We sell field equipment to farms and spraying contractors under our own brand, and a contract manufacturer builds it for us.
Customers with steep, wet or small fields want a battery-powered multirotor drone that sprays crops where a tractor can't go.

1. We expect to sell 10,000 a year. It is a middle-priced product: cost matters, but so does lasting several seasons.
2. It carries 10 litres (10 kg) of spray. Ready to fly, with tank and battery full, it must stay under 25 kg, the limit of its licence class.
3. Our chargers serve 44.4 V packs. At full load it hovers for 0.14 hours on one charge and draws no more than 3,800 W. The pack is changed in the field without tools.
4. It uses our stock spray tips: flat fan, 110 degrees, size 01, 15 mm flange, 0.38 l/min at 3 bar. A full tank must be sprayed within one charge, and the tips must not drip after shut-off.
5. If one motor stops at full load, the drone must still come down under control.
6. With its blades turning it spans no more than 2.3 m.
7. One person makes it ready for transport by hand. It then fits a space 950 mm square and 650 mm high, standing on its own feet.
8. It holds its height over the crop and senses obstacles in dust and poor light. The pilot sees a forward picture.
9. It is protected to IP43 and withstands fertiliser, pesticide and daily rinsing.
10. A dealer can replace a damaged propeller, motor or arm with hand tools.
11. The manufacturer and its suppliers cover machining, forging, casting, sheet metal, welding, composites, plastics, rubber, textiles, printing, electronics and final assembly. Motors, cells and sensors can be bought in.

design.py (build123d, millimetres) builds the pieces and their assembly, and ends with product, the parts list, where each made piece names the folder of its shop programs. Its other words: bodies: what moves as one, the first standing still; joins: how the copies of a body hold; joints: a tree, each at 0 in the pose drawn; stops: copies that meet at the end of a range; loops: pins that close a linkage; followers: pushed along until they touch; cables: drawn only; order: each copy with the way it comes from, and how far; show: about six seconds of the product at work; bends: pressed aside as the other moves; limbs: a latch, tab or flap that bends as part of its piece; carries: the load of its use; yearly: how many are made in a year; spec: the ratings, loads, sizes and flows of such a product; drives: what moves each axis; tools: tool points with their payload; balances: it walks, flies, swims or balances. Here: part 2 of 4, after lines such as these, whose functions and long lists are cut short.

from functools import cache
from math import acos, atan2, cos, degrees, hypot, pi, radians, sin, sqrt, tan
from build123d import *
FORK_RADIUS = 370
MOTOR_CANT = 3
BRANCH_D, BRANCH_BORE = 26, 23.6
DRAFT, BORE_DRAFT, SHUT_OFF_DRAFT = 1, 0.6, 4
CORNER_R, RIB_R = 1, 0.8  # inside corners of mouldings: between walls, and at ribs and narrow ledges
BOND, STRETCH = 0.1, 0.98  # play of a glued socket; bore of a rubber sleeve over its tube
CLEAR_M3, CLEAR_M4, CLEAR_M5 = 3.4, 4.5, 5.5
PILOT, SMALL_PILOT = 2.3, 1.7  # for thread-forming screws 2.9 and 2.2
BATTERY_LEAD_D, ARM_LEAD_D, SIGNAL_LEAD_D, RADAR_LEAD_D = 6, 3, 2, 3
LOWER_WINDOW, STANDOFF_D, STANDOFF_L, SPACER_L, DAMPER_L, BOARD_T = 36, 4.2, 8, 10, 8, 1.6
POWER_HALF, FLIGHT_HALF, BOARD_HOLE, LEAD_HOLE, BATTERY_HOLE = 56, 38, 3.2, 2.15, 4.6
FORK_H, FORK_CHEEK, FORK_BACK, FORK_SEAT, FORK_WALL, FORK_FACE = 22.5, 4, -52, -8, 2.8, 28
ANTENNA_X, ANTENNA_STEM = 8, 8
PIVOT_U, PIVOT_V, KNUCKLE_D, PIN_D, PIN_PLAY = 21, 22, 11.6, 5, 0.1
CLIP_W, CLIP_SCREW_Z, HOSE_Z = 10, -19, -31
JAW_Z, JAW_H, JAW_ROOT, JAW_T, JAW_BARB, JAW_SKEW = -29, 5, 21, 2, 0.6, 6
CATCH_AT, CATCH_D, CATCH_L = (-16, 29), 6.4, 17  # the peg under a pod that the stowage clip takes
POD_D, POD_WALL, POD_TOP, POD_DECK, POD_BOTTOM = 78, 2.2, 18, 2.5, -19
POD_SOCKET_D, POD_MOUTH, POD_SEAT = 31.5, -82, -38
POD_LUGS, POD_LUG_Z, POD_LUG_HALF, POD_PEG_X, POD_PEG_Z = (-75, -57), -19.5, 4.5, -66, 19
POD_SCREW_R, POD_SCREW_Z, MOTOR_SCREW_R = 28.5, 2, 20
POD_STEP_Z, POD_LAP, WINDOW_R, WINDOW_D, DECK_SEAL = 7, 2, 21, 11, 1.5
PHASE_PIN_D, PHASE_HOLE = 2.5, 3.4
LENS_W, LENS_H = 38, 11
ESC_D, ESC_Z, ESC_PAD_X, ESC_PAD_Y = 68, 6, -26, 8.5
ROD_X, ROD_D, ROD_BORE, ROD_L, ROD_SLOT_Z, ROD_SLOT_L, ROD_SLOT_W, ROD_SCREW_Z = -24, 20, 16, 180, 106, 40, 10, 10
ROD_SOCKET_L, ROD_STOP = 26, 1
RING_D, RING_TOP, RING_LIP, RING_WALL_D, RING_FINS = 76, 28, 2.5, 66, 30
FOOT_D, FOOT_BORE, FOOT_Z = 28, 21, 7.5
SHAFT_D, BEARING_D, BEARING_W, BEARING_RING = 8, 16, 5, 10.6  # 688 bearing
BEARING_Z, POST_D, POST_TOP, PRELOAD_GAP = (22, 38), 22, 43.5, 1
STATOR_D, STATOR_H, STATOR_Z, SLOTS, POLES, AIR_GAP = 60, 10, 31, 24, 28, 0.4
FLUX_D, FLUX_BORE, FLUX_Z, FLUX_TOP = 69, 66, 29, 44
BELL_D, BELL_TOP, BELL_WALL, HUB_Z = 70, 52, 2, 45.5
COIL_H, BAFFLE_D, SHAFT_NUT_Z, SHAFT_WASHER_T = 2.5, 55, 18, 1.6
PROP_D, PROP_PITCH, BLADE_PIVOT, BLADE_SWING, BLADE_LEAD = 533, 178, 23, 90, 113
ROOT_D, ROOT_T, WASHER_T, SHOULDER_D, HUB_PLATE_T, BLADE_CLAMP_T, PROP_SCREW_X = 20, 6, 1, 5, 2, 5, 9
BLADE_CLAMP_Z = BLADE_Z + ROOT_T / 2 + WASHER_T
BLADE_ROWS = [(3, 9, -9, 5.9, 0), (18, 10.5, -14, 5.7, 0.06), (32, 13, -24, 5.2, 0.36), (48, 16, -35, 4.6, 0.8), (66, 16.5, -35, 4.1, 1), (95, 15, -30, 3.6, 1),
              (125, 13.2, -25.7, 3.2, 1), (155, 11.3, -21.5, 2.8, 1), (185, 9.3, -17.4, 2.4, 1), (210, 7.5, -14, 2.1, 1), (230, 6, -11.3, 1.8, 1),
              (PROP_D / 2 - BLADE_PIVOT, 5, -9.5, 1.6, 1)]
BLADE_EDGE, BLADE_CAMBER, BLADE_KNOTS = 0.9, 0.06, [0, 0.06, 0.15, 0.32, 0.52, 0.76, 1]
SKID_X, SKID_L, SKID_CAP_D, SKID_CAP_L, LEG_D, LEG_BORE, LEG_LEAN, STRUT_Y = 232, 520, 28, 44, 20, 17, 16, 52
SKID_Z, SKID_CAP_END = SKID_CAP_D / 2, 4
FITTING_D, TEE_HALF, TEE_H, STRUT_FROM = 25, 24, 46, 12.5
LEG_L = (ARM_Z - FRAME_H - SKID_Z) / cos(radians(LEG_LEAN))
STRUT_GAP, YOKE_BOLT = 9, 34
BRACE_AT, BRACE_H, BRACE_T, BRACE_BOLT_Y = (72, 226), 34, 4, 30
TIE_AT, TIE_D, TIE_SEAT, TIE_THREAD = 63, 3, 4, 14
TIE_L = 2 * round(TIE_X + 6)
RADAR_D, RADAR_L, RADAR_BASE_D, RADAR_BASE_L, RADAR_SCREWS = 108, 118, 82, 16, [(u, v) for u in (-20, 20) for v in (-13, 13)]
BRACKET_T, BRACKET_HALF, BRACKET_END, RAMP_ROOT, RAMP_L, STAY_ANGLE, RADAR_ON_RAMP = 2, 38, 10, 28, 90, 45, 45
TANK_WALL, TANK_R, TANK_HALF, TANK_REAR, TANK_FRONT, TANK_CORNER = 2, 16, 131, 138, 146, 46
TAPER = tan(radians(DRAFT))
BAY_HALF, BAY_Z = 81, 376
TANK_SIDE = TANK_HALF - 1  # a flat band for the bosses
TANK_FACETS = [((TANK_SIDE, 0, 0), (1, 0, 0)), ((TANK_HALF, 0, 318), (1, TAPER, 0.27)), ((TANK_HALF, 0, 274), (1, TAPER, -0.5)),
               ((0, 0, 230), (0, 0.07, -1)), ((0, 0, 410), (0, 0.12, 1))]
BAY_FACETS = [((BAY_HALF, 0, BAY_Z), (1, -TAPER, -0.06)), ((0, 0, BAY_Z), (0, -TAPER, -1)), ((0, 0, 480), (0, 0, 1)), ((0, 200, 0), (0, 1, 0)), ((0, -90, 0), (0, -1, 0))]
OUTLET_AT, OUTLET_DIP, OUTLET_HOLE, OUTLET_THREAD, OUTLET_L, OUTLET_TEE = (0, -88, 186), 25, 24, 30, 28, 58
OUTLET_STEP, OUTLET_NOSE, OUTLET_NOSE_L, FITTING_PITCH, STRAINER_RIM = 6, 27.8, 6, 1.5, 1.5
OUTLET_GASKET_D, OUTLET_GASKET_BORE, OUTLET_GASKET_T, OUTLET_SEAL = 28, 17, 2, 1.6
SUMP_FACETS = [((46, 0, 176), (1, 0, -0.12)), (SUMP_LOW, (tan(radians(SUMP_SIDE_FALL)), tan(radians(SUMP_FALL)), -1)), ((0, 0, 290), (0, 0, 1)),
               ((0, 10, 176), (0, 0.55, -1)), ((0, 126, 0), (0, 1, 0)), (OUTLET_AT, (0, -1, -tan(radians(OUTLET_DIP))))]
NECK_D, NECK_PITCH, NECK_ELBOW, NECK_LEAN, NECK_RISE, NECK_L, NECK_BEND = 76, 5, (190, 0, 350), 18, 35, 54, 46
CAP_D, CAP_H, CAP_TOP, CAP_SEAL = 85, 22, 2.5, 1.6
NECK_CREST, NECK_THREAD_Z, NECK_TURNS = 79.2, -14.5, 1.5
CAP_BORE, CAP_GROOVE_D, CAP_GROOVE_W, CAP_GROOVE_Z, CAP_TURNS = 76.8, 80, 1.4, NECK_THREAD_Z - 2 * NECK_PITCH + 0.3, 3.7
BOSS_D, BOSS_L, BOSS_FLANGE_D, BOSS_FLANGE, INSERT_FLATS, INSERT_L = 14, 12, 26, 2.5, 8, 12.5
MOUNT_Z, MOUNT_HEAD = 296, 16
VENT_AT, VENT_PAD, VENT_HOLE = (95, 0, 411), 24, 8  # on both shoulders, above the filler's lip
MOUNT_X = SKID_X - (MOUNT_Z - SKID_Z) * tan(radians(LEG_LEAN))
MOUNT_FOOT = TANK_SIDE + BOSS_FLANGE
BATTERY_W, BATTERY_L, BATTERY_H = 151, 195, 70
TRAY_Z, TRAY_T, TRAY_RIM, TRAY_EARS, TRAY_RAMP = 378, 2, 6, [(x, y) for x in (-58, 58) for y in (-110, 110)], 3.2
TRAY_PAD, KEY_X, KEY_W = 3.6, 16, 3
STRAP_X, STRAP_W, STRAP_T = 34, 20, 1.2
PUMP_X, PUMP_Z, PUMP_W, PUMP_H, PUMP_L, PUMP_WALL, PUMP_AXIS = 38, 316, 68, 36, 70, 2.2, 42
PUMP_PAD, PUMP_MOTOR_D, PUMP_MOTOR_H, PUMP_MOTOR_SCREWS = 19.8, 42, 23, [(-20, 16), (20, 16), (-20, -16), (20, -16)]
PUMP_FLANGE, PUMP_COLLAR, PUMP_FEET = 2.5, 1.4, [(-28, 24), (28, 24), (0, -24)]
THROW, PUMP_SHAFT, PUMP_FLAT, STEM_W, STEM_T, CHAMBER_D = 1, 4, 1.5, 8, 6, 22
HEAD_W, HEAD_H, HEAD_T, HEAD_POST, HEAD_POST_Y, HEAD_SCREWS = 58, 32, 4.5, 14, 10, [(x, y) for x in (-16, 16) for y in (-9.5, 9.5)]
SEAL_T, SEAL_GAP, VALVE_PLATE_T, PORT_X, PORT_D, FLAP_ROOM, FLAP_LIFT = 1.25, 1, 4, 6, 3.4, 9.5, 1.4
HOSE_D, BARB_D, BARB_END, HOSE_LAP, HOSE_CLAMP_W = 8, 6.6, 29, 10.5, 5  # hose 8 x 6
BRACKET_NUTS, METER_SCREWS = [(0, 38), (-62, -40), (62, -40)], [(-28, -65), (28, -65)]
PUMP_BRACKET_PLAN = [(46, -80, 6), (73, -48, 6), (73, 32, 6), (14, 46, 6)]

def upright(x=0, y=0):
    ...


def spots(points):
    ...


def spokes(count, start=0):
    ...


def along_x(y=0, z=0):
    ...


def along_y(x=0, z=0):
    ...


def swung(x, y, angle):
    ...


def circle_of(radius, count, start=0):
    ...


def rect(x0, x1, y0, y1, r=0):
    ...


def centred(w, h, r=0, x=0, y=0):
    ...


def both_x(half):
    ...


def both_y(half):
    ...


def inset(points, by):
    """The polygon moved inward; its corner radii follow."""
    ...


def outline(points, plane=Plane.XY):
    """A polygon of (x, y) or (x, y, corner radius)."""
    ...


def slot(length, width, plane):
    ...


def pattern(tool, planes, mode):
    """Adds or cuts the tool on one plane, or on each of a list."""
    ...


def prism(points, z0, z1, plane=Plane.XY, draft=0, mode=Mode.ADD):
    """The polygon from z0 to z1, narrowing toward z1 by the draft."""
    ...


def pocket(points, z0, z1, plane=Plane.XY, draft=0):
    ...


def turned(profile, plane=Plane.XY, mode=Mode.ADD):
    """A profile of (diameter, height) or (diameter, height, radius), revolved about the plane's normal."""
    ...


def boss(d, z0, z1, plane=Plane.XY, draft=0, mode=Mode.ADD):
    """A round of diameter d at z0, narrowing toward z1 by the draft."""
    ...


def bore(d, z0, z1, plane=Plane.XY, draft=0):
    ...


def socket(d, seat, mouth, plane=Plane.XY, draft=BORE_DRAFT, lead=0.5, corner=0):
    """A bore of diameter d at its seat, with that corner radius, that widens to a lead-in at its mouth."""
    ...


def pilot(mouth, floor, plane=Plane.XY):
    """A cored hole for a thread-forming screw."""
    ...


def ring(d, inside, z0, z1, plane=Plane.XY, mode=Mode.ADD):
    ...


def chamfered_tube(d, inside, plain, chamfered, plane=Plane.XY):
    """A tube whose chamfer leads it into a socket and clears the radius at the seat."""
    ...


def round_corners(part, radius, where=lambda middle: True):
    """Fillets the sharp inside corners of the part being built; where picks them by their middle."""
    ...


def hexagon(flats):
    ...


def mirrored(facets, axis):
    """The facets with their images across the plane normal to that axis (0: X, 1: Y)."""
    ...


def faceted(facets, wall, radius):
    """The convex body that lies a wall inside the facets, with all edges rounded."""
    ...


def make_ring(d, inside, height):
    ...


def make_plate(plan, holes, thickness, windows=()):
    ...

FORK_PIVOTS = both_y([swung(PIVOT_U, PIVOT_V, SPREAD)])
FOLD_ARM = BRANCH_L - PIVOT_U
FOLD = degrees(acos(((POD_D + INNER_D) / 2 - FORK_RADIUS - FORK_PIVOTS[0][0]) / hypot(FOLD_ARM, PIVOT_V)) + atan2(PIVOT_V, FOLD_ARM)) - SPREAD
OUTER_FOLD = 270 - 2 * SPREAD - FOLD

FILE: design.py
STOW_RUN, STOW_GAP = swung(sqrt(2) * (FORK_RADIUS + FORK_PIVOTS[0][0] - FORK_PIVOTS[0][1]), 0, (FOLD - OUTER_FOLD) / 2)
CLIP_U, JAW_REACH = PIVOT_U + STOW_RUN - FOLD_ARM - CATCH_AT[0], STOW_GAP * cos(radians(MOTOR_CANT)) - CATCH_AT[1]
CLIP_LUG, CLIP_GRIP = 3, 6.5


def jaw_plan():
    """Two prongs with a seat for the peg. The barbs bend 0.6 aside with 10 N on average, so that a pair of branches parts at about 20 N.
    The peg swings straight into the inner branch's jaw and 12 degrees askew into the outer's; the mouth points between the two ways."""
    r, seat = CATCH_D / 2, CATCH_D / 2 / sqrt(2)
    outside = [(-5, seat + JAW_T), (-2.5, r + JAW_T), (3, r + JAW_T), (7, r + 4.2)]
    inside = [(8, r + 3), (2.2, r - JAW_BARB), (1, r + 0.1), (-1.4, r + 0.1), (-seat, seat)]
    plan = both_y([(JAW_ROOT - 2, seat + JAW_T), *[(JAW_REACH + s, v) for s, v in outside + inside], (JAW_ROOT + 0.3, seat, 1.5)])
    return [(u, v + max(u - JAW_REACH, 0) * tan(radians(JAW_SKEW)), *radius) for u, v, *radius in plan]


def make_stowage_clip():
    """A slit ring with an eye for the hose, and a finger that ends in a jaw. It is drawn along Z, with Y up; all branches carry the same one."""
    with BuildPart() as part:
        for z in (-CLIP_W / 2, CLIP_W / 2):
            boss(BRANCH_D + 5, 0, z, draft=DRAFT)
            prism(rect(-CLIP_GRIP, CLIP_LUG, HOSE_Z + 2, -BRANCH_D / 2), 0, z, draft=BORE_DRAFT)
            boss(HOSE_D + 5, 0, z, upright(0, HOSE_Z), DRAFT)
            prism([(-10, -10), (-14, -5), (-JAW_ROOT, -11, 4), (-JAW_ROOT, JAW_Z - JAW_H), (4 - JAW_ROOT, JAW_Z - JAW_H), (4 - JAW_ROOT, -14, 2)], 0, z, draft=DRAFT)
            bore(BRANCH_D, 0, z, draft=-BORE_DRAFT)
            bore(HOSE_D + 0.6, 0, z, upright(0, HOSE_Z), -DRAFT)
            pocket(rect(-0.75, 0.75, HOSE_Z - HOSE_D, 0), 0, z, draft=-DRAFT)
        prism(jaw_plan(), JAW_H / 2, -JAW_H / 2, Plane((0, JAW_Z, 0), x_dir=(-1, 0, 0), z_dir=(0, 1, 0)), BORE_DRAFT)
        bore(CLEAR_M3, 0, CLIP_LUG, along_x(CLIP_SCREW_Z))
        bore(PILOT, -CLIP_GRIP, 0, along_x(CLIP_SCREW_Z))
    return part.part


HANGER_REACH, HANGER_T = 12, 1.5


def make_hose_hanger():
    eye = along_x(HANGER_REACH, HOSE_Z + FORK_H)
    with BuildPart() as part:
        prism(rect(-5, 5, -5, HANGER_REACH + 2, 1.5), -HANGER_T, 0)
        prism(rect(-4, 4, HANGER_REACH - 1.5, HANGER_REACH + 1.5), -6, 0)
        boss(HOSE_D + 3.6, -4, 4, eye)
        bore(HOSE_D + 1, -4, 4, eye)
        bore(CLEAR_M4, -HANGER_T, 0)
    return part.part


def make_antenna():
    with BuildPart() as part:
        turned([(0, FORK_CHEEK + 2.5), (ANTENNA_STEM - 1, FORK_CHEEK + 2.5), (ANTENNA_STEM + 1.6, FORK_CHEEK), (ANTENNA_STEM, FORK_CHEEK), (ANTENNA_STEM, 0),
                (13, 0), (13, -12), (11, -15), (10, -112, 4), (0, -112)])
    return part.part


def make_blanking_plug():
    with BuildPart() as part:
        turned([(0, FORK_CHEEK + 2.5), (ANTENNA_STEM - 1, FORK_CHEEK + 2.5), (ANTENNA_STEM + 1.6, FORK_CHEEK), (ANTENNA_STEM, FORK_CHEEK), (ANTENNA_STEM, 0), (12, 0), (11, -1.5), (0, -1.5)])
    return part.part


# ---------------------------------------------------------------- motor pods

POD_SCREWS = circle_of(POD_SCREW_R, 4, 45)
MOTOR_SCREWS = circle_of(MOTOR_SCREW_R, 4)
MOTOR_WINDOWS = circle_of(WINDOW_R, 4, 45)
PHASE_PADS = circle_of(MOTOR_SCREW_R, 4, 45)[:3]
POD_BORE, POD_SLIT_END = POD_D - 2 * POD_WALL, -48
POD_CORED = (BRANCH_D - 0.1, POD_MOUTH, POD_SEAT, along_x(), 0.55)  # the tube's seat before it is bored
POD_WAY = (BRANCH_BORE, POD_SEAT, -30, along_x(), DRAFT)
POD_NOTCH = (POD_SOCKET_D + 0.3, -POD_D, -30, along_x())


def lens_window():
    return slot(LENS_W + 0.2, LENS_H + 0.2, Plane.YZ.offset(25))


def make_pod(bored=True):
    under_deck = POD_TOP - POD_DECK
    with BuildPart() as part:
        turned([(0, 0), (POD_D, 0), (POD_D - 0.5, POD_STEP_Z), (POD_D - 1.3, POD_STEP_Z), (POD_D - 1.7, POD_TOP, 1), (0, POD_TOP)])
        bore(POD_D - POD_WALL, 0, POD_LAP + 0.2, draft=2)  # rebate for the cover's lip
        boss(POD_SOCKET_D, POD_MOUTH, -33, along_x())
        boss(8, 10, POD_PEG_Z, upright(POD_PEG_X), 3)
        for x in POD_LUGS:
            prism([(x - 5.5, -12), (x - 4.5, POD_LUG_Z - 4.5, 4), (x + 4.5, POD_LUG_Z - 4.5, 4), (x + 5.5, -12)], -POD_LUG_HALF, POD_LUG_HALF, Plane.XZ)
        prism(rect(POD_PEG_X - 1, POD_PEG_X + 1, POD_LUG_Z - 3, -12), -POD_LUG_HALF, POD_LUG_HALF, Plane.XZ)
        turned([(0, -POD_TOP), (POD_BORE + 1, -POD_TOP), (POD_BORE, 0), (POD_BORE - 1, under_deck, 1), (0, under_deck)], mode=Mode.SUBTRACT)
        bore(*POD_CORED)
        bore(*POD_WAY)
        pocket(rect(POD_MOUTH - 1, POD_SLIT_END, -1, 1), POD_LUG_Z - 5, 0, draft=BORE_DRAFT)
        for x in POD_LUGS:
            bore(CLEAR_M3, -POD_LUG_HALF, POD_LUG_HALF, along_y(x, POD_LUG_Z))
        if bored:
            socket(BRANCH_D, POD_SEAT, POD_MOUTH, along_x(), 0)
            bore(PILOT, 0, POD_PEG_Z, upright(POD_PEG_X))
        boss(6.6, under_deck, ESC_Z, spots(POD_SCREWS), DRAFT)
        pilot(ESC_Z, under_deck + 0.5, spots(POD_SCREWS))
        bore(FOOT_D + 0.2, under_deck, POD_TOP)
        bore(FOOT_D + 2.5 * DECK_SEAL, POD_TOP - 0.8 * DECK_SEAL, POD_TOP)  # seat of the O-ring
        bore(CLEAR_M3, under_deck, POD_TOP, spots(MOTOR_SCREWS))
        boss(WINDOW_D - 1.6, POD_TOP, POD_TOP + 5, spots(MOTOR_WINDOWS), 2)  # chimneys for the cooling air and the phase pins
        bore(WINDOW_D - 4.4, POD_TOP + 5, under_deck, spots(MOTOR_WINDOWS), DRAFT)
        extrude(lens_window(), 20, mode=Mode.SUBTRACT)
    return part.part


def make_pod_cover(rod=False):
    floor, tower = POD_BOTTOM + POD_WALL, ESC_Z - BOARD_T
    with BuildPart() as part:
        turned([(POD_D, 0), (POD_D - 1.4, POD_BOTTOM, 2), (0, POD_BOTTOM), (0, floor), (POD_BORE - 1.3, floor, 1), (POD_BORE, POD_LAP),
                (POD_D - POD_WALL - 0.3, POD_LAP), (POD_D - POD_WALL - 0.15, 0)])
        bore(POD_SOCKET_D + 0.3, -POD_D, -30, along_x())
        extrude(lens_window(), 20, mode=Mode.SUBTRACT)
        pocket(centred(20, LENS_W + 0.6, 0, POD_BORE / 2), 0, POD_LAP)
        boss(10.4, floor, tower, spots(POD_SCREWS), DRAFT)
        if rod:
            reach = POD_SCREWS[0][0]
            prism(rect(-32, reach, -1, 1), floor, floor + 8, [upright(0, y) for y in (-10, 0, 10)], DRAFT)  # ribs over the rod's socket
            prism(centred(2, 2 * reach - 9), floor, floor + 8, [upright(-reach), upright(reach)], DRAFT)
        round_corners(part, RIB_R, lambda p: p.Z < floor + 7)
        bore(7, POD_BOTTOM, POD_SCREW_Z, spots(POD_SCREWS), DRAFT)
        bore(CLEAR_M3, POD_SCREW_Z, tower, spots(POD_SCREWS))
        boss(CATCH_D + 0.2, POD_BOTTOM + 0.5, POD_BOTTOM - CATCH_L, upright(*CATCH_AT), BORE_DRAFT)
        fillet(part.edges(Select.NEW), CORNER_R)
        bore(2.8, floor, POD_BOTTOM - CATCH_L + 3, upright(*CATCH_AT), BORE_DRAFT)
        if rod:
            boss(FITTING_D, POD_BOTTOM + 0.5, POD_BOTTOM - ROD_SOCKET_L, upright(ROD_X), BORE_DRAFT)
            fillet(part.edges(Select.NEW), CORNER_R)
            socket(ROD_D + BOND, POD_BOTTOM, POD_BOTTOM - ROD_SOCKET_L, upright(ROD_X), corner=RIB_R)
            lugs = [Plane(Pos(ROD_X, 0, 0) * spoke.location) for spoke in spokes(3, 60)]  # they stop the rod short of the radius
            prism(rect(ROD_BORE / 2 - 1, ROD_D / 2 + 1, -1, 1), POD_BOTTOM + 1, POD_BOTTOM - ROD_STOP, lugs)
    return part.part


def make_rod_cover():
    return make_pod_cover(rod=True)


LENS_BACK, LENS_SEAT = POD_BORE - 3.4, POD_BORE - 0.7


def make_lens():
    with BuildPart() as flange:
        extrude(slot(LENS_W + 3.5, LENS_H + 3.5, Plane.YZ.offset(25)), 17)
        boss(LENS_SEAT, -LENS_H, LENS_H, mode=Mode.INTERSECT)
    with BuildPart() as part:
        loft([slot(LENS_W + 0.2, LENS_H + 0.2, Plane.YZ.offset(25)), slot(LENS_W - 0.3, LENS_H - 0.3, Plane.YZ.offset(42))])
        boss(POD_D + 0.6, -LENS_H, LENS_H, mode=Mode.INTERSECT)
        add(flange.part)
        bore(LENS_BACK, -LENS_H, LENS_H)
        with BuildPart(mode=Mode.SUBTRACT):
            loft([slot(LENS_W - 3, LENS_H - 3, Plane.YZ.offset(25)), slot(LENS_W - 4, LENS_H - 4, Plane.YZ.offset(42))])
            boss(POD_D - 3, -LENS_H, LENS_H, mode=Mode.INTERSECT)
    return part.part


def make_speed_controller():
    with BuildPart() as part:
        boss(ESC_D, 0, BOARD_T)
        bore(BOARD_HOLE, 0, BOARD_T, spots(POD_SCREWS))
        bore(LEAD_HOLE, 0, BOARD_T, spots(both_y([(ESC_PAD_X, ESC_PAD_Y)])))
        bore(PHASE_HOLE, 0, BOARD_T, spots([(x, -y) for x, y in PHASE_PADS]))
    return part.part


PAD_BORE, PAD_T = 18, 2  # squeezed by a quarter


def make_thermal_pad():
    return make_ring(FOOT_D, PAD_BORE, PAD_T)


# ---------------------------------------------------------------- rotor motors and propellers

BEARING_TOP, BEARING_MOUTH_Z, MOTOR_BOSS_Z = BEARING_Z[1] + BEARING_W, 20, 25.5
LAND_D, LAND_Z = 14, (BEARING_Z[0] + BEARING_W, BEARING_Z[1] - PRELOAD_GAP)  # between the two outer rings
# The lower outer ring is pressed in and takes the lift; the upper one slides on a wave spring
BEARING_SEAT, SLIDING_SEAT, STATOR_SEAT, MOTOR_FLOOR = BEARING_D - 0.01, BEARING_D + 0.01, POST_D - 0.04, POD_TOP + 2


def make_motor_base(cast=False):
    """The slotted ring, the bearing post and the foot that cools the speed controller. As cast it has stock on all seats."""
    floor, lip, (low, high) = MOTOR_FLOOR, RING_TOP - RING_LIP, LAND_Z
    if cast:
        post = [(POST_D + 1.4, STATOR_Z + 0.4), (POST_D + 0.6, POST_TOP), (BEARING_D - 0.6, POST_TOP), (BEARING_D - 1.1, high + 0.4), (LAND_D - 0.6, high + 0.4),
                (LAND_D - 1.2, (low + high) / 2), (LAND_D - 0.6, low - 0.4), (BEARING_D - 1.1, low - 0.4), (BEARING_D - 0.6, BEARING_MOUTH_Z)]
    else:
        post = [(STATOR_SEAT, STATOR_Z), (STATOR_SEAT, POST_TOP - 0.5), (STATOR_SEAT - 1, POST_TOP), (BEARING_D + 1, POST_TOP), (SLIDING_SEAT, POST_TOP - 0.5), (SLIDING_SEAT, high),
                (LAND_D, high), (LAND_D, low), (BEARING_SEAT, low), (BEARING_SEAT, BEARING_MOUTH_Z + 0.5), (BEARING_D + 1, BEARING_MOUTH_Z)]
    with BuildPart() as part:
        turned([(FOOT_BORE, FOOT_Z), (FOOT_D - 0.6, FOOT_Z), (FOOT_D, POD_TOP), (RING_WALL_D - 0.5, POD_TOP), (RING_WALL_D, lip), (RING_D, lip), (RING_D - 0.3, RING_TOP, 0.6),
                (RING_WALL_D - 3.2, RING_TOP), (RING_WALL_D - 4.2, floor), (POST_D + 3.4, floor, 1), (POST_D + 2.6, post[0][1]), *post, (FOOT_BORE - 1, BEARING_MOUTH_Z, 0.8)])
        boss(7, floor, MOTOR_BOSS_Z, spots(MOTOR_SCREWS), 3)
        if not cast:
            bore(3, POD_TOP, MOTOR_BOSS_Z, spots(MOTOR_SCREWS))
        turned([(BAFFLE_D - 1.6, floor), (BAFFLE_D + 2.4, floor), (BAFFLE_D + 1.8, RING_TOP), (BAFFLE_D - 1, RING_TOP)])  # parts the fan's intake from its outlet
        bore(WINDOW_D, floor, POD_TOP, spots(MOTOR_WINDOWS), 6)
        prism(rect(RING_WALL_D / 2 - 1, RING_D / 2 - 0.2, -1, 1), lip, POD_TOP, spokes(RING_FINS, 180 / RING_FINS), 2)
        pocket(rect(RING_WALL_D / 2 - 3, RING_WALL_D / 2 + 1, -1.9, 1.9), POD_TOP, lip - 0.5, spokes(RING_FINS), 2)  # cooling air and rain leave here
    return part.part


def make_stator():
    with BuildPart() as part:
        with BuildSketch():
            Circle(STATOR_D / 2)
            with PolarLocations(0, SLOTS):
                Polygon((17, -0.9), (28.6, -2.4), (28.6, -0.7), (31, -0.7), (31, 0.7), (28.6, 0.7), (28.6, 2.4), (17, 0.9), align=None, mode=Mode.SUBTRACT)
            Circle(POST_D / 2, mode=Mode.SUBTRACT)
        extrude(amount=STATOR_H)
        with BuildSketch(Plane.XY.offset(-COIL_H)):  # coils
            with PolarLocations(0, SLOTS, 180 / SLOTS):
                Polygon((17.5, -2), (28, -3.3), (28, 3.3), (17.5, 2), align=None)
        extrude(amount=STATOR_H + 2 * COIL_H)
        turned([(0, -STATOR_Z), (PHASE_PIN_D, -STATOR_Z, 1), (PHASE_PIN_D, -1), (0, -1)], spots(PHASE_PADS))  # the controller plugs onto these pins
    return part.part


def make_magnet_ring():
    with BuildPart() as part:
        with BuildSketch(Plane.XY.offset(STATOR_Z)):
            with PolarLocations(STATOR_D / 2 + AIR_GAP, POLES):
                Rectangle(3, 5.5, align=(Align.MIN, Align.CENTER))
        extrude(amount=STATOR_H)
        ring(FLUX_D, FLUX_BORE, FLUX_Z, FLUX_TOP)
    return part.part


BELL_SPIGOT_D, BELL_SPIGOT_Z, BELL_BORE = FLUX_BORE - 0.05, 41.5, SHAFT_D - 0.02  # the fit only centres the bell: the shaft nut clamps it
HEAD_ROOM_D, HEAD_ROOM_H, HEAD_ROOMS = 9.4, 3.3, spots(both_x([(BLADE_PIVOT, 0)]))  # closed pockets for the pivot screws' heads


def make_bell(cast=False):
    """The closed top of the rotor. Its ribs are the fan that draws filtered air from the body, through arm, pod and stator."""
    stock, under = 0.5 * cast, BELL_TOP - BELL_WALL
    with BuildPart() as part:
        turned([(0, BELL_TOP), (BELL_D - 9, BELL_TOP), (BELL_D - 5, BELL_TOP - 1.5), (BELL_D - 4.6, BELL_TOP - 3), (BELL_D - 0.3, BELL_TOP - 3.5, 0.6), (BELL_D, FLUX_TOP - stock),
                (BELL_SPIGOT_D + 2.4 * stock, FLUX_TOP - stock), (BELL_SPIGOT_D + 2 * stock, BELL_SPIGOT_Z), (FLUX_BORE - 3.6, BELL_SPIGOT_Z), (FLUX_BORE - 4.6, under, 1.5),
                (16, under, 1), (15, HUB_Z), (BEARING_RING, HUB_Z), (BEARING_RING - 0.4, BEARING_TOP - stock), (0, BEARING_TOP - stock)])
        prism(rect(14, FLUX_BORE / 2 - 1.2, -0.9, 0.9), under + 0.2, HUB_Z, spokes(8, 22.5), 2.5)
        boss(HEAD_ROOM_D + 3.4, under + 0.5, BELL_TOP - HEAD_ROOM_H - 1.6, HEAD_ROOMS, 3)
        bore(HEAD_ROOM_D, BELL_TOP, BELL_TOP - HEAD_ROOM_H, HEAD_ROOMS, 3)
        for x in (-PROP_SCREW_X, PROP_SCREW_X):
            boss(6.6, under + 0.5, HUB_Z, upright(x), 3)
            if not cast:
                bore(3, HUB_Z, BELL_TOP, upright(x))
        if cast:
            bore(SHAFT_D - 1, BELL_TOP, BEARING_TOP - stock, draft=3)
        else:
            bore(BELL_BORE, BEARING_TOP, BELL_TOP)
    return part.part


SHAFT_HEAD_D, SHAFT_HEAD_H, SHAFT_STEP_Z, SHAFT_END_Z, SHAFT_THREAD = 10, 2.5, BEARING_Z[0] - 0.2, 9.5, 6


def make_motor_shaft():
    with BuildPart() as part:
        turned([(0, SHAFT_END_Z), (SHAFT_THREAD, SHAFT_END_Z), (SHAFT_THREAD, SHAFT_STEP_Z - 1.2), (SHAFT_D, SHAFT_STEP_Z), (SHAFT_D, BELL_TOP), (SHAFT_HEAD_D, BELL_TOP),
                (SHAFT_HEAD_D, BELL_TOP + SHAFT_HEAD_H - 0.5), (SHAFT_HEAD_D - 1, BELL_TOP + SHAFT_HEAD_H), (0, BELL_TOP + SHAFT_HEAD_H)])
    return part.part


SPACER_TUBE_D, SPACER_TUBE_WALL, BEARING_SPAN = 10.5, 1.2, BEARING_Z[1] - LAND_Z[0]
NUT_SPACER_L = BEARING_Z[0] - SHAFT_NUT_Z - SHAFT_WASHER_T


def make_bearing_spacer():
    """It lies between the inner rings, so that the shaft nut is tightened without loading the balls."""
    return make_ring(SPACER_TUBE_D, SPACER_TUBE_D - 2 * SPACER_TUBE_WALL, BEARING_SPAN)


def make_nut_spacer():
    """With the washer it bridges the shaft's step and the run-out of its thread."""
    return make_ring(SPACER_TUBE_D, SPACER_TUBE_D - 2 * SPACER_TUBE_WALL, NUT_SPACER_L)


HUB_PLATE_PLAN = centred(2 * BLADE_PIVOT + ROOT_D, ROOT_D, ROOT_D / 2 - 1)
HUB_PLATE_HOLES = [*[(d, (side * x, 0)) for d, x in ((SHOULDER_D + 0.1, BLADE_PIVOT), (CLEAR_M3, PROP_SCREW_X)) for side in (-1, 1)], (SHAFT_HEAD_D + 0.2, (0, 0))]


def make_hub_plate():
    return make_plate(HUB_PLATE_PLAN, HUB_PLATE_HOLES, HUB_PLATE_T)


def make_blade_clamp(cast=False):
    end, lobe, waist = BLADE_PIVOT + ROOT_D / 2 + 1, ROOT_D / 2 + 0.5, 7
    post = BELL_TOP + HUB_PLATE_T - BLADE_CLAMP_Z
    with BuildPart() as part:
        prism(both_x([(7, -waist, 5), (14, -lobe, 9), (end, -lobe, 10), (end, lobe, 10), (14, lobe, 9), (7, waist, 5)]), 0, BLADE_CLAMP_T, draft=3)
        fillet(part.edges().group_by(Axis.Z)[-1], 2.5)
        for side in (-1, 1):
            boss(7, 0, post, upright(side * PROP_SCREW_X), 2.5)
            if not cast:
                bore(CLEAR_M3, post, BLADE_CLAMP_T, upright(side * PROP_SCREW_X))
                bore(4, 0, BLADE_CLAMP_T, upright(side * BLADE_PIVOT))
    return part.part


PIVOT_SHOULDER = BLADE_CLAMP_Z - BELL_TOP


def make_pivot_screw():
    with BuildPart() as part:
        turned([(0, -3), (8.5, -3, 0.5), (8.5, 0), (SHOULDER_D, 0), (SHOULDER_D, PIVOT_SHOULDER), (4, PIVOT_SHOULDER), (4, PIVOT_SHOULDER + BLADE_CLAMP_T), (0, PIVOT_SHOULDER + BLADE_CLAMP_T)])
        pocket(hexagon(2.5), -3, -1)
    return part.part


def blade_line(row, hand, side):
    """Points from the leading to the trailing edge: side 1 is the back, -1 the face and 0 the camber line."""
    station, lead, trail, thick, share = row
    slope = share * PROP_PITCH / (2 * pi * (station + BLADE_PIVOT))
    points = []
    for f in (0, 0.04, 0.12, 0.3, 0.5, 0.75, 1):
        y = lead + (trail - lead) * f
        camber = 4 * BLADE_CAMBER * share * (lead - trail) * (f * (1 - f) - 0.2)
        half = BLADE_EDGE / 2 + (thick - BLADE_EDGE) * 1.3 * sqrt(f) * (1 - f)
        points.append((station, hand * y, y * slope + camber + side * half))
    return points


def blade_section(row, hand):
    back, face = ([p[1:] for p in blade_line(row, hand, side)] for side in (1, -1))
    with BuildSketch(Plane.YZ.offset(row[0])) as sketch:
        with BuildLine():
            for line in (back, face):
                add(Edge.make_spline([Vector(p) for p in line], parameters=BLADE_KNOTS))
            Line(back[0], face[0])
            Line(back[-1], face[-1])
        make_face()
    return sketch.sketch


@cache
def make_blade_ccw():
    with BuildPart() as part:
        loft([blade_section(row, 1) for row in BLADE_ROWS])
        turned([(0, -ROOT_T / 2), (ROOT_D - 0.2, -ROOT_T / 2), (ROOT_D, 0), (ROOT_D - 0.2, ROOT_T / 2), (0, ROOT_T / 2)], Plane.XY.rotated((0, 0, 180)))
        bore(SHOULDER_D + 0.2, -ROOT_T, ROOT_T)
        split(bisect_by=Plane.YZ.offset(0.25 - ROOT_D / 2))  # flat for the gate
    return part.part


def make_blade_cw():
    with BuildPart() as part:
        add(make_blade_ccw())
        mirror(about=Plane.XZ, mode=Mode.REPLACE)
    return part.part


# ---------------------------------------------------------------- landing gear and radar

MOUNT_AT = (MOUNT_Z - SKID_Z) / cos(radians(LEG_LEAN))
LEVEL = (cos(radians(LEG_LEAN)), 0, -sin(radians(LEG_LEAN)))  # outward and level, seen from a leg
STRUT_WAY = (-sin(radians(LEG_LEAN)), 0, cos(radians(LEG_LEAN)))  # up the right-hand struts


def make_strut():
    with BuildPart() as part:
        chamfered_tube(LEG_D, LEG_BORE, LEG_L - STRUT_GAP, STRUT_FROM)
        bore(3.1, -LEG_D, LEG_D, along_y(0, LEG_L - YOKE_BOLT))
        bore(5.2, -LEG_D, LEG_D, Plane((0, 0, MOUNT_AT), z_dir=LEVEL))
    return part.part


def make_skid():
    with BuildPart() as part:
        ring(LEG_D, LEG_BORE, SKID_CAP_END - SKID_L / 2, SKID_L / 2 - SKID_CAP_END, along_y())
    return part.part


def make_skid_tee():
    with BuildPart() as part:
        boss(FITTING_D + 1, -TEE_HALF, TEE_HALF, along_y().rotated((0, 180, 0)))
        boss(FITTING_D, 0, TEE_H)
        fillet(part.edges(Select.NEW), 2 * CORNER_R)
        for x in (-1.5, 1.5):
            prism(both_x([(TEE_HALF - 0.5, 0), (TEE_HALF - 0.5, 12), (11, TEE_H - 12)]), 0, x, Plane.YZ, 3)
        round_corners(part, CORNER_R, lambda p: abs(p.X) > 1)
        socket(LEG_D + BOND, STRUT_FROM, TEE_H, corner=CORNER_R)
        for y in (-TEE_HALF, TEE_HALF):
            socket(LEG_D + BOND, 0, y, along_y())
    return part.part


def make_skid_cap():
    mouth = SKID_CAP_END - SKID_CAP_L
    with BuildPart() as part:
        turned([(0, 0), (STRETCH * LEG_D, 0), (STRETCH * LEG_D, mouth), (SKID_CAP_D - 4, mouth), (SKID_CAP_D, mouth + 6), (SKID_CAP_D, SKID_CAP_END, 5), (0, SKID_CAP_END)])
        for z in (-10, -22):
            turned([(SKID_CAP_D + 1, z - 1.5), (SKID_CAP_D - 1.2, z), (SKID_CAP_D + 1, z + 1.5)], mode=Mode.SUBTRACT)
        bore(3, 0, SKID_CAP_END)
    return part.part

TIE_HOLE = Plane((0, 0, TIE_AT - BRACE_AT[0]), z_dir=LEVEL)


def make_leg_brace(drilled=True):
    half = BRACE_H / 2
    with BuildPart() as part:
        for side in (-1, 1):
            prism(centred(2 * STRUT_Y, BRACE_H - 2), 0, side * 6, Plane.YZ, DRAFT)
        for side in (-1, 1):
            pocket(centred(2 * STRUT_Y - 20, BRACE_H - 7, 2), side * 6, side * BRACE_T / 2, Plane.YZ, 2)
        pocket(centred(2 * BRACKET_HALF + 2, BRACE_H + 2), 7, BRACE_T / 2, Plane.YZ, 2)
        for side in (-1, 1):
            boss(FITTING_D, -half, half, upright(0, side * STRUT_Y))
            for z in (-half, half):
                socket(LEG_D + BOND, 0, z, upright(0, side * STRUT_Y))
            for window in ([(2, 10, 1.5), (20, 10, 1.5), (2, -3, 1.5)], [(8, -10, 1.5), (23, -10, 1.5), (23, 7, 1.5), (8, -4, 1.5)]):
                for x in (-BRACE_T, BRACE_T):
                    pocket([(side * y, z, r) for y, z, r in window], 0, x, Plane.YZ, -2)
            bore(CLEAR_M4, -BRACE_T, BRACE_T, along_x(side * BRACE_BOLT_Y))
        boss(11, 0, TIE_SEAT, TIE_HOLE, 20)
        if drilled:
            bore(CLEAR_M3, -6, 6, TIE_HOLE)
    return part.part


COMPASS_T, COMPASS_TOP = 7, 13


def make_compass():
    """It lies in the right leg's brace, 400 mm from the battery current."""
    with BuildPart() as part:
        prism(both_x([(10, -2), (14, -6), (BRACE_BOLT_Y + 6, -6, 3), (BRACE_BOLT_Y + 6, COMPASS_TOP, 3)]), 0, BRACKET_T)
        prism(rect(-22, 22, -2, COMPASS_TOP, 2), BRACKET_T, COMPASS_T)
        bore(CLEAR_M4, 0, BRACKET_T, spots(both_x([(BRACE_BOLT_Y, 0)])))
    return part.part


LEAD_OFF, LEAD_TIES = LEG_D / 2 + 5, ((160, 240, 380), (262, 380))  # beside a strut; places up the right and the left leg


def make_lead_tie():
    with BuildPart() as part:
        boss(LEG_D + 2, -2, 2)
        prism(rect(LEG_D / 2, LEAD_OFF + 3, -3, 3, 1), -2, 2)
        bore(LEG_D, -2, 2)
        bore(RADAR_LEAD_D + 0.4, -2, 2, upright(LEAD_OFF))
    return part.part


def make_cross_tie():
    with BuildPart() as part:
        boss(TIE_D, -TIE_L / 2, TIE_L / 2, along_x())
    return part.part


MOUNT_HALF = 16
MOUNT_CORED = (2.8, -6, 6, Plane(((MOUNT_FOOT - MOUNT_X - LEG_D / 2) / 2, 0, 0), z_dir=(STRUT_WAY[2], 0, -STRUT_WAY[0])), BORE_DRAFT)


def make_tank_mount(drilled=True):
    strut, foot = Plane((0, 0, 0), z_dir=STRUT_WAY), MOUNT_FOOT - MOUNT_X
    with BuildPart() as part:
        boss(FITTING_D, -MOUNT_HALF, MOUNT_HALF, strut)
        turned([(0, foot), (20, foot), (19.8, foot + 2), (12, foot + 2.5), (10.5, MOUNT_HEAD), (0, MOUNT_HEAD)], along_x())
        for z in (-MOUNT_HALF, MOUNT_HALF):
            socket(LEG_D + BOND, 0, z, strut)
        if drilled:
            bore(CLEAR_M5, foot, MOUNT_HEAD, along_x())
        else:
            bore(*MOUNT_CORED)
    return part.part


BRACE_SPAN = BRACE_AT[1] - BRACE_AT[0]
RADAR_BRACKET_BOLTS = [(x, y) for x in (0, BRACE_SPAN) for y in (-BRACE_BOLT_Y, BRACE_BOLT_Y)]
RAMP_RUN, RAMP_RISE = swung(RAMP_L, 0, LEG_LEAN)
STAY_L, STAY_FOOT = RAMP_RISE / sin(radians(STAY_ANGLE)), RAMP_ROOT + RAMP_RUN + RAMP_RISE / tan(radians(STAY_ANGLE))
RAMP, STAY = Pos(RAMP_ROOT, 0, 0) * Rot(0, -LEG_LEAN, 0), Pos(RAMP_ROOT + RAMP_RUN, 0, RAMP_RISE) * Rot(0, STAY_ANGLE, 0)
RAMP_WINDOW = centred(26, 44, 4, RADAR_ON_RAMP)
STAY_NOTCH, NOTCH_HALF = STAY_L - 7, 8  # both feet are notched for the cross tie's seat
STAY_WINDOWS = [[(9, side * 8, 2), (9, side * 29, 2), (28, side * 29, 2)] for side in (-1, 1)]


def radar_bracket_plan(end, *notch):
    return both_y([(0, -NOTCH_HALF, 4), (-BRACKET_END, -NOTCH_HALF, 2), (-BRACKET_END, -BRACKET_HALF, 6), (end, -BRACKET_HALF, 6), *notch])


def make_radar_bracket():
    """A strip with a foot on each brace: an upright ramp for the radar, and a stay that holds the ramp's upper end."""
    t, end = BRACKET_T, BRACE_SPAN + BRACKET_END
    under = [(-30, -20), (end + 20, -20), (end + 20, 0), (STAY_FOOT, 0, 2 * t), (RAMP_ROOT + RAMP_RUN, RAMP_RISE, t), (RAMP_ROOT, 0, 2 * t), (-30, 0)]
    with BuildPart() as part:
        prism(inset(under, -t), -BRACKET_HALF - 1, BRACKET_HALF + 1, Plane.XZ)
        prism(radar_bracket_plan(end, (end, -NOTCH_HALF, 2), (STAY_FOOT, -NOTCH_HALF)), -1, 2 * RAMP_RISE, mode=Mode.INTERSECT)
        pocket(under, -BRACKET_HALF - 1, BRACKET_HALF + 1, Plane.XZ)
        pocket(RAMP_WINDOW, 0, t, Plane(RAMP))
        for window in (*STAY_WINDOWS, rect(STAY_NOTCH, STAY_L + 10, -NOTCH_HALF, NOTCH_HALF, 3)):
            pocket(window, -1, t + 2, Plane(STAY))
        bore(CLEAR_M4, 0, t, [Plane(RAMP * Pos(RADAR_ON_RAMP + u, v)) for u, v in RADAR_SCREWS])
        bore(CLEAR_M4, 0, t, spots(RADAR_BRACKET_BOLTS))
    return part.part


def make_radar_base():
    with BuildPart() as part:
        turned([(0, 0), (RADAR_BASE_D - 6, 0), (RADAR_BASE_D, 3), (RADAR_BASE_D, RADAR_BASE_L - 3), (RADAR_D - 3, RADAR_BASE_L - 2), (RADAR_D - 3, RADAR_BASE_L), (RADAR_D - 5, RADAR_BASE_L),
                (RADAR_D - 5, RADAR_BASE_L + 3), (44, RADAR_BASE_L + 3), (44, RADAR_BASE_L + 18), (8.1, RADAR_BASE_L + 18), (8.1, 12), (0, 12)])
        bore(4, 0, 9, spots(RADAR_SCREWS))
    return part.part


def make_radar_dome():
    with BuildPart() as part:
        turned([(RADAR_D - 5, 0), (RADAR_D, 0), (RADAR_D - 3, RADAR_L, 12), (42, RADAR_L), (40, RADAR_L - 0.8), (0, RADAR_L - 0.8), (0, RADAR_L - 2.5), (RADAR_D - 7, RADAR_L - 2.5, 10), (RADAR_D - 5, 4)])
    return part.part


def make_radar_antenna():
    with BuildPart() as part:
        turned([(0, 12), (8, 12), (8, RADAR_BASE_L + 19), (46, RADAR_BASE_L + 19), (46, RADAR_BASE_L + 23), (0, RADAR_BASE_L + 23)])
        prism(centred(76, 9, 2), RADAR_BASE_L + 23, RADAR_BASE_L + RADAR_L - 12)
    return part.part


# ---------------------------------------------------------------- tank and battery

NECK_WAY = Vector(sin(radians(NECK_LEAN)), 0, cos(radians(NECK_LEAN)))
NECK_MOUTH = Plane(Vector(NECK_ELBOW) + NECK_WAY * NECK_L, x_dir=(0, 1, 0), z_dir=NECK_WAY)
OUTLET = Plane(OUTLET_AT, x_dir=(1, 0, 0), z_dir=SUMP_FACETS[-1][1])
SIDE_NUTS = [Plane((side * TANK_SIDE, side * y, MOUNT_Z), z_dir=(side, 0, 0)) for side in (1, -1) for y in (-STRUT_Y, STRUT_Y)]
REAR_NUTS = [Plane((x, -TANK_REAR, PUMP_Z + z), z_dir=(0, -1, 0)) for x, z in BRACKET_NUTS]
TOP_NUTS = [Plane((x, y, BAY_Z - TAPER * abs(y)), x_dir=(1, 0, 0), z_dir=(0, TAPER * y / abs(y), 1)) for x, y in TRAY_EARS]
VENTS = [Plane(point) for point in both_x([VENT_AT])]
TANK_NUTS = SIDE_NUTS + REAR_NUTS + TOP_NUTS


def tank_half(length, wall):
    """From the parting plane forward, with the battery's bay along its top."""
    ends = [((0, length, 0), (0, 1, 0)), ((TANK_HALF - TANK_CORNER, length, 0), (1, 1, 0)), ((0, -40, 0), (0, -1, 0))]
    with BuildPart() as half:
        add(faceted(mirrored(TANK_FACETS + ends, 0), wall, TANK_R))
        add(faceted(mirrored(BAY_FACETS, 0), -wall, 4), mode=Mode.SUBTRACT)
        fillet(half.edges(Select.NEW), 5 - wall)
        split(bisect_by=Plane.XZ, keep=Keep.BOTTOM)
    return half.part


def coarse_thread(root_d, crest_d, width, z, turns):
    """A right-hand ridge with 30 degree flanks, that wide at its crest, which starts at height z."""
    root, crest, half = root_d / 2, crest_d / 2, width / 2
    foot = half + (crest - root) * tan(radians(30))
    with BuildPart() as ridge:
        with BuildLine() as path:
            Helix(NECK_PITCH, turns * NECK_PITCH, crest, (0, 0, z))
        sweep(outline([(root, z - foot), (crest, z - half), (crest, z + half), (root, z + foot)], Plane.XZ), path.line, is_frenet=True)
    return ridge.part


def tank_neck(wall, past):
    root = Vector(NECK_ELBOW) - Vector(cos(radians(NECK_RISE)), 0, sin(radians(NECK_RISE))) * 118
    with BuildPart() as neck:
        with BuildLine() as path:
            FilletPolyline(NECK_MOUTH.offset(past).origin, NECK_ELBOW, root, radius=NECK_BEND)
        with BuildSketch(NECK_MOUTH.offset(past)):
            Circle(NECK_D / 2 - wall)
        sweep(path=path.line)
    return neck.part


@cache
def tank_body(wall, past=0):
    with BuildPart() as body:
        add(tank_half(TANK_REAR, wall))
        mirror(about=Plane.XZ, mode=Mode.REPLACE)
        add(tank_half(TANK_FRONT, wall))
        for limb in (faceted(mirrored(SUMP_FACETS, 0), wall, 9), tank_neck(wall, past)):
            add(limb)
            fillet(body.edges(Select.NEW), 4 + wall)
        turned([(0, -16), (VENT_PAD - 2 * wall, -16), (VENT_PAD - 2 * wall, -wall, 3.5 - wall), (0, -wall)], VENTS)
        if not wall:
            pattern(coarse_thread(NECK_D - 1, NECK_CREST, 1, NECK_THREAD_Z, NECK_TURNS), NECK_MOUTH, Mode.ADD)
    return body.part


def make_tank():
    with BuildPart() as part:
        add(tank_body(0))
        add(tank_body(TANK_WALL, 1), mode=Mode.SUBTRACT)
        bore(OUTLET_HOLE, 1, -TANK_WALL - 1, OUTLET)
        bore(BOSS_D, 1, -TANK_WALL - 2, TANK_NUTS)
        bore(VENT_HOLE, 1, -TANK_WALL - 1, VENTS)
    return part.part


def make_tank_insert(tapped=True):
    """Its hexagon holds it against turning and its waist against pulling out."""
    foot = BOSS_FLANGE - INSERT_L
    with BuildPart() as part:
        prism(hexagon(INSERT_FLATS), foot, BOSS_FLANGE)
        ring(BOSS_D, INSERT_FLATS - 1.4, foot + 3, foot + 7, mode=Mode.SUBTRACT)
        if tapped:
            bore(5, foot + 1, BOSS_FLANGE)
    return part.part


def make_tank_boss():
    """A closed cup, moulded round its insert. Its flange is spin-welded to the tank, so that the liquid meets only polyethylene."""
    with BuildPart() as part:
        turned([(0, -BOSS_L), (BOSS_D - 0.5, -BOSS_L, 1.5), (BOSS_D - 0.1, 0), (BOSS_FLANGE_D, 0), (BOSS_FLANGE_D - 0.2, BOSS_FLANGE, 0.8), (0, BOSS_FLANGE)])
        add(make_tank_insert(tapped=False), mode=Mode.SUBTRACT)
    return part.part


def make_filler_cap(threaded=True):  # its thread is cut and not moulded
    top = CAP_SEAL + CAP_TOP
    with BuildPart() as part:
        turned([(0, top - CAP_H), (CAP_D - 1.5, top - CAP_H), (CAP_D - 2.2, top, 2.5), (0, top)])
        prism(rect(CAP_D / 2 - 3, CAP_D / 2 + 1.5, -1.5, 1.5, 1), top - CAP_H, top - 3, spokes(12), DRAFT)
        socket(CAP_BORE, CAP_SEAL, top - CAP_H)
        if threaded:
            for turn in range(int(CAP_TURNS) + 1):
                add(coarse_thread(CAP_BORE - 0.6, CAP_GROOVE_D, CAP_GROOVE_W, CAP_GROOVE_Z + turn * NECK_PITCH, min(1, CAP_TURNS - turn)), mode=Mode.SUBTRACT)
    return part.part


CAP_GASKET_D, CAP_GASKET_BORE, CAP_GASKET_T = CAP_BORE + 0.6, NECK_D - 12, 2.5  # closed-cell foam, squeezed by a third with about 50 N


def make_cap_gasket():
    return make_ring(CAP_GASKET_D, CAP_GASKET_BORE, CAP_GASKET_T)


def make_vent():  # air passes both ways, and a float shuts it against liquid; drawn without the float
    with BuildPart() as part:
        turned([(4, -7), (VENT_HOLE - 1, -7), (VENT_HOLE + 2, -TANK_WALL), (VENT_HOLE + 0.6, -TANK_WALL), (VENT_HOLE + 0.6, 0), (16, 0), (16, 7, 2), (0, 7), (0, 5.5), (4, 5.5)])
        bore(3, -8, 8, along_y(0, 3.5))
    return part.part


def make_outlet(threaded=True):  # its thread is cut and not moulded
    stock = 0 if threaded else 0.15
    with BuildPart() as part:
        turned([(19, -TANK_WALL), (OUTLET_HOLE - 0.3, -TANK_WALL), (OUTLET_HOLE - 0.1, 0), (38, 0), (37.9, 3), (OUTLET_THREAD + 0.8, 3, 0.8), (OUTLET_THREAD + 0.6, OUTLET_STEP),
                (OUTLET_THREAD + 3.5 * stock, OUTLET_STEP), (OUTLET_THREAD + stock, OUTLET_L - OUTLET_NOSE_L), (OUTLET_NOSE + stock, OUTLET_L - OUTLET_NOSE_L + 1.1),
                (OUTLET_NOSE, OUTLET_L), (23.6, OUTLET_L), (23.5, OUTLET_L - STRAINER_RIM), (21.8, OUTLET_L - STRAINER_RIM), (21.3, 4), (19.4, 2)])
    return part.part


def make_strainer():  # its mesh is drawn as a plain wall with an open end
    with BuildPart() as part:
        turned([(23.3, 0), (23.3, STRAINER_RIM), (15, STRAINER_RIM), (13, -40), (14.5, -40), (16.5, 0)])
    return part.part


def make_outlet_gasket():
    return make_ring(OUTLET_GASKET_D, OUTLET_GASKET_BORE, OUTLET_GASKET_T)


CAP_RUN_OUT = 2 * FITTING_PITCH


def cap_bore(d, mouth, seat, threaded):  # tapped and not moulded
    """Cored at the tap's size, and tapped to two pitches short of the seat."""
    bore(d - FITTING_PITCH + 0.3, mouth, seat, draft=BORE_DRAFT)
    if threaded:
        bore(d, mouth, seat - CAP_RUN_OUT)


def barb(root, tip):
    """The outside of a nipple for the hose, from its root to its tip."""
    out = 1 if tip > root else -1
    return [(0, root), (BARB_D - 0.6, root), (BARB_D - 0.6, tip - out * 5.3), (BARB_D, tip - out * 5), (BARB_D - 1.2, tip), (0, tip)]


OUTLET_SEAT, OUTLET_CAP_Z, TEE_BARB = OUTLET_L + OUTLET_SEAL, 11, 19
OUTLET_WAYS = [(PORT_D + 0.2, side * TEE_BARB, 0, along_x(0, OUTLET_TEE), BORE_DRAFT) for side in (-1, 1)]


def make_outlet_cap(threaded=True):
    with BuildPart() as part:
        turned([(0, OUTLET_CAP_Z), (37, OUTLET_CAP_Z), (37, OUTLET_SEAT + 2.5, 2), (19, OUTLET_SEAT + 3.5), (13, OUTLET_SEAT + 12), (12.5, OUTLET_TEE + 5.5, 3), (0, OUTLET_TEE + 6)])
        for side in (-1, 1):
            turned(barb(0, side * TEE_BARB), along_x(0, OUTLET_TEE))
        cap_bore(OUTLET_THREAD, OUTLET_CAP_Z, OUTLET_SEAT, threaded)
        turned([(0, OUTLET_SEAT), (15, OUTLET_SEAT), (8, OUTLET_SEAT + 11), (7, OUTLET_TEE + 3), (0, OUTLET_TEE + 3)], mode=Mode.SUBTRACT)
        for passage in OUTLET_WAYS:
            bore(*passage)
    return part.part


def make_battery_tray():
    """The pack slides in from the front between flared guides, over ramps that then hold it, up to the rear rim. A rib lets it in one way round only."""
    half_w, half_l, (ear_x, ear_y) = BATTERY_W / 2 + 0.5, BATTERY_L / 2 + 0.5, TRAY_EARS[-1]
    bay = [(half_w, -half_l, 5), (half_w, half_l - 20), (half_w + 3.5, half_l + 2.2)]
    pads = [Plane(Pos(0, 0, -TRAY_Z) * seat.offset(BOSS_FLANGE).location) for seat in TOP_NUTS]
    ramp_half = 9 - TRAY_T * tan(radians(DRAFT))
    ramp = [(half_l, TRAY_T), (half_l + 5, TRAY_T + TRAY_RAMP), (ear_y + 5, TRAY_T + TRAY_RAMP), (ear_y + 15, TRAY_T)]
    with BuildPart() as part:
        prism(both_x([(half_w + 2.2, -half_l - 2.2, 7), *[(x + 2.2, y) for x, y in bay[1:]]]), 0, TRAY_T + TRAY_RIM, draft=DRAFT)
        pocket(both_x([*bay, (bay[-1][0], half_l + 5)]), TRAY_T, TRAY_T + TRAY_RIM, draft=-10)
        prism(rect(KEY_X - KEY_W / 2, KEY_X + KEY_W / 2, 4 - half_l, half_l - 40, 1), TRAY_T, TRAY_T + TRAY_RIM, draft=DRAFT)
        round_corners(part, CORNER_R)
        prism(rect(-9, 9, -ear_y - 9, ear_y + 16, 1), 0, TRAY_T, [upright(-ear_x), upright(ear_x)], DRAFT)
        round_corners(part, CORNER_R)
        for x in (-ear_x, ear_x):
            prism(ramp, x - ramp_half, x + ramp_half, Plane.YZ)
            pocket(rect(x - 7, x + 7, TRAY_T, TRAY_T + TRAY_RIM, CORNER_R), -half_l, -ear_y - 15, Plane.XZ)
        boss(11, 0, TRAY_PAD, pads)
        round_corners(part, RIB_R, lambda p: p.Z < 0.1)
        bore(CLEAR_M5, -TRAY_PAD, TRAY_PAD, spots(TRAY_EARS))
        for x in (-STRAP_X, STRAP_X):
            pocket(centred(STRAP_W + 2, BATTERY_L + 20, 0, x), TRAY_T, TRAY_T + TRAY_RIM, draft=-3)
        for xs, w in (((-57, 57), 18), ((0,), 24)):
            pocket(centred(w, 46, 5), TRAY_T, 0, [upright(x, y) for x in xs for y in (-58, 0, 58)], 3)
    return part.part


BATTERY_PLUG_Z = 30


def make_battery():
    with BuildPart() as part:
        prism(centred(BATTERY_W, BATTERY_L, 8), 0, BATTERY_H)
        fillet(part.edges().group_by(Axis.Z)[-1], 4)
        fillet(part.edges().group_by(Axis.Z)[0], CORNER_R)
        for side in (-1, 1):
            for z in (24, 36, 48):
                pocket(centred(BATTERY_L - 50, 5, 2, 0, z), side * (BATTERY_W / 2 - 1.5), side * BATTERY_W, Plane.YZ)
        pocket(both_x([(11, BATTERY_PLUG_Z - 5), (11, BATTERY_PLUG_Z + 5, 3)]), -BATTERY_L / 2, 12 - BATTERY_L / 2, Plane.XZ)
        pocket(rect(KEY_X - KEY_W, KEY_X + KEY_W, -BATTERY_L / 2, BATTERY_L / 2 - 36), 0, TRAY_RIM + 0.5)  # groove for the tray's rib
        prism(both_x([(8, 0), (8, 22, 5), (45, 22, 3), (45, 32, 5)]), 48, 60, upright(0, BATTERY_L / 2))  # handle
    return part.part


def make_battery_plug():
    with BuildPart() as part:
        prism(both_x([(11, -5), (11, 5, 3)]), 0, 12, Plane.XZ)
        prism(centred(27, 14, 3), -20, 0, Plane.XZ)
    return part.part


def make_battery_strap():
    half = BATTERY_L / 2 + 2.8
    loop = both_x([(half, 0, 0.3), (half, TRAY_T + 1), (BATTERY_L / 2, TRAY_T + BATTERY_H, 4)])
    with BuildPart() as part:
        prism(inset(loop, -STRAP_T), -STRAP_W / 2, STRAP_W / 2, Plane.YZ)
        pocket(loop, -STRAP_W / 2, STRAP_W / 2, Plane.YZ)
    return part.part


# ---------------------------------------------------------------- pumps

HEAD_PLAN = centred(HEAD_W, HEAD_H, 4)
PUMP_BRACKET_HOLES = [*[(CLEAR_M5, p) for p in BRACKET_NUTS], *[(CLEAR_M3, p) for p in METER_SCREWS], (26, (0, -42))]
PUMP_TAPS = [(side * PUMP_X + x, y) for side in (-1, 1) for x, y in PUMP_FEET]
PUMP_MOTOR_HOLES = [(BEARING_D + 3, PUMP_PAD, PUMP_H / 2 - 4, along_y(0, PUMP_AXIS), DRAFT),
                    *[(SMALL_PILOT, PUMP_PAD, PUMP_H / 2 - 4, along_y(x, PUMP_AXIS + z), BORE_DRAFT) for x, z in PUMP_MOTOR_SCREWS]]
HEAD_WAYS = [(PORT_D + 0.2, -BARB_END, 2, along_y(x, HEAD_T), BORE_DRAFT) for x in (-PORT_X, PORT_X)]


def make_pump_bracket():
    with BuildPart() as part:
        add(make_plate(both_x(PUMP_BRACKET_PLAN), PUMP_BRACKET_HOLES, BRACKET_T))
        boss(3 + BRACKET_T, -PUMP_COLLAR, 0, spots(PUMP_TAPS))
        bore(3, -PUMP_COLLAR, BRACKET_T, spots(PUMP_TAPS))
    return part.part


def make_pump_housing():
    plan, end = centred(PUMP_W, PUMP_H, 4), PUMP_L - 2.5
    with BuildPart() as part:
        prism(plan, 0, PUMP_L, draft=BORE_DRAFT)
        prism(both_x([(7, -29, 4), (14, -19), (PUMP_W / 2 + 1, -19, 4), (PUMP_W / 2 + 1, 29, 4), (22, 29, 4), (19, 20)]), 0, PUMP_FLANGE, draft=2)
        prism(centred(42, 50, 5), PUMP_H / 2 - 1.5, PUMP_PAD, along_y(0, PUMP_AXIS), 3)
        pocket(inset(plan, PUMP_WALL), 0, end, draft=BORE_DRAFT)
        round_corners(part, CORNER_R, lambda p: p.Z > 2 * PUMP_FLANGE)
        boss(CHAMBER_D + 4.5, end, PUMP_L - 6, draft=3)
        prism(centred(STEM_W + 5, STEM_T + 5, 2), PUMP_L - 6, PUMP_L - 14, draft=DRAFT)
        bore(CHAMBER_D, PUMP_L, PUMP_L - 3.5, draft=3)
        boss(6.4, end, PUMP_L - 9, spots(HEAD_SCREWS), DRAFT)
        round_corners(part, RIB_R)
        pocket(centred(STEM_W + 0.45, STEM_T + 0.45), PUMP_L - 14, PUMP_L - 3, draft=BORE_DRAFT)
        pilot(PUMP_L, PUMP_L - 9, spots(HEAD_SCREWS))
        bore(CLEAR_M3, 0, PUMP_FLANGE, spots(PUMP_FEET))
        for opening in PUMP_MOTOR_HOLES:
            bore(*opening)
    return part.part


def make_pump_stator():
    with BuildPart() as part:
        boss(PUMP_MOTOR_D, 0, 3)
        for x, y in PUMP_MOTOR_SCREWS:
            extrude(slot(16, 6.5, Plane(Rot(0, 0, degrees(atan2(y, x))) * Pos(hypot(x, y) - 4.75, 0))), 2)
            bore(2.4, 0, 2, upright(x, y))
        prism(rect(-5, 5, 22, 30, 1), 0, 7)
        prism(rect(-4, 4, 18, 24), 0, 3)
        turned([(0, -2), (BEARING_D + 2.8, -2), (BEARING_D + 2.8, 6), (35, 6), (35, 17), (0, 17)])
        bore(PUMP_SHAFT + 0.05, -2, 17)
    return part.part
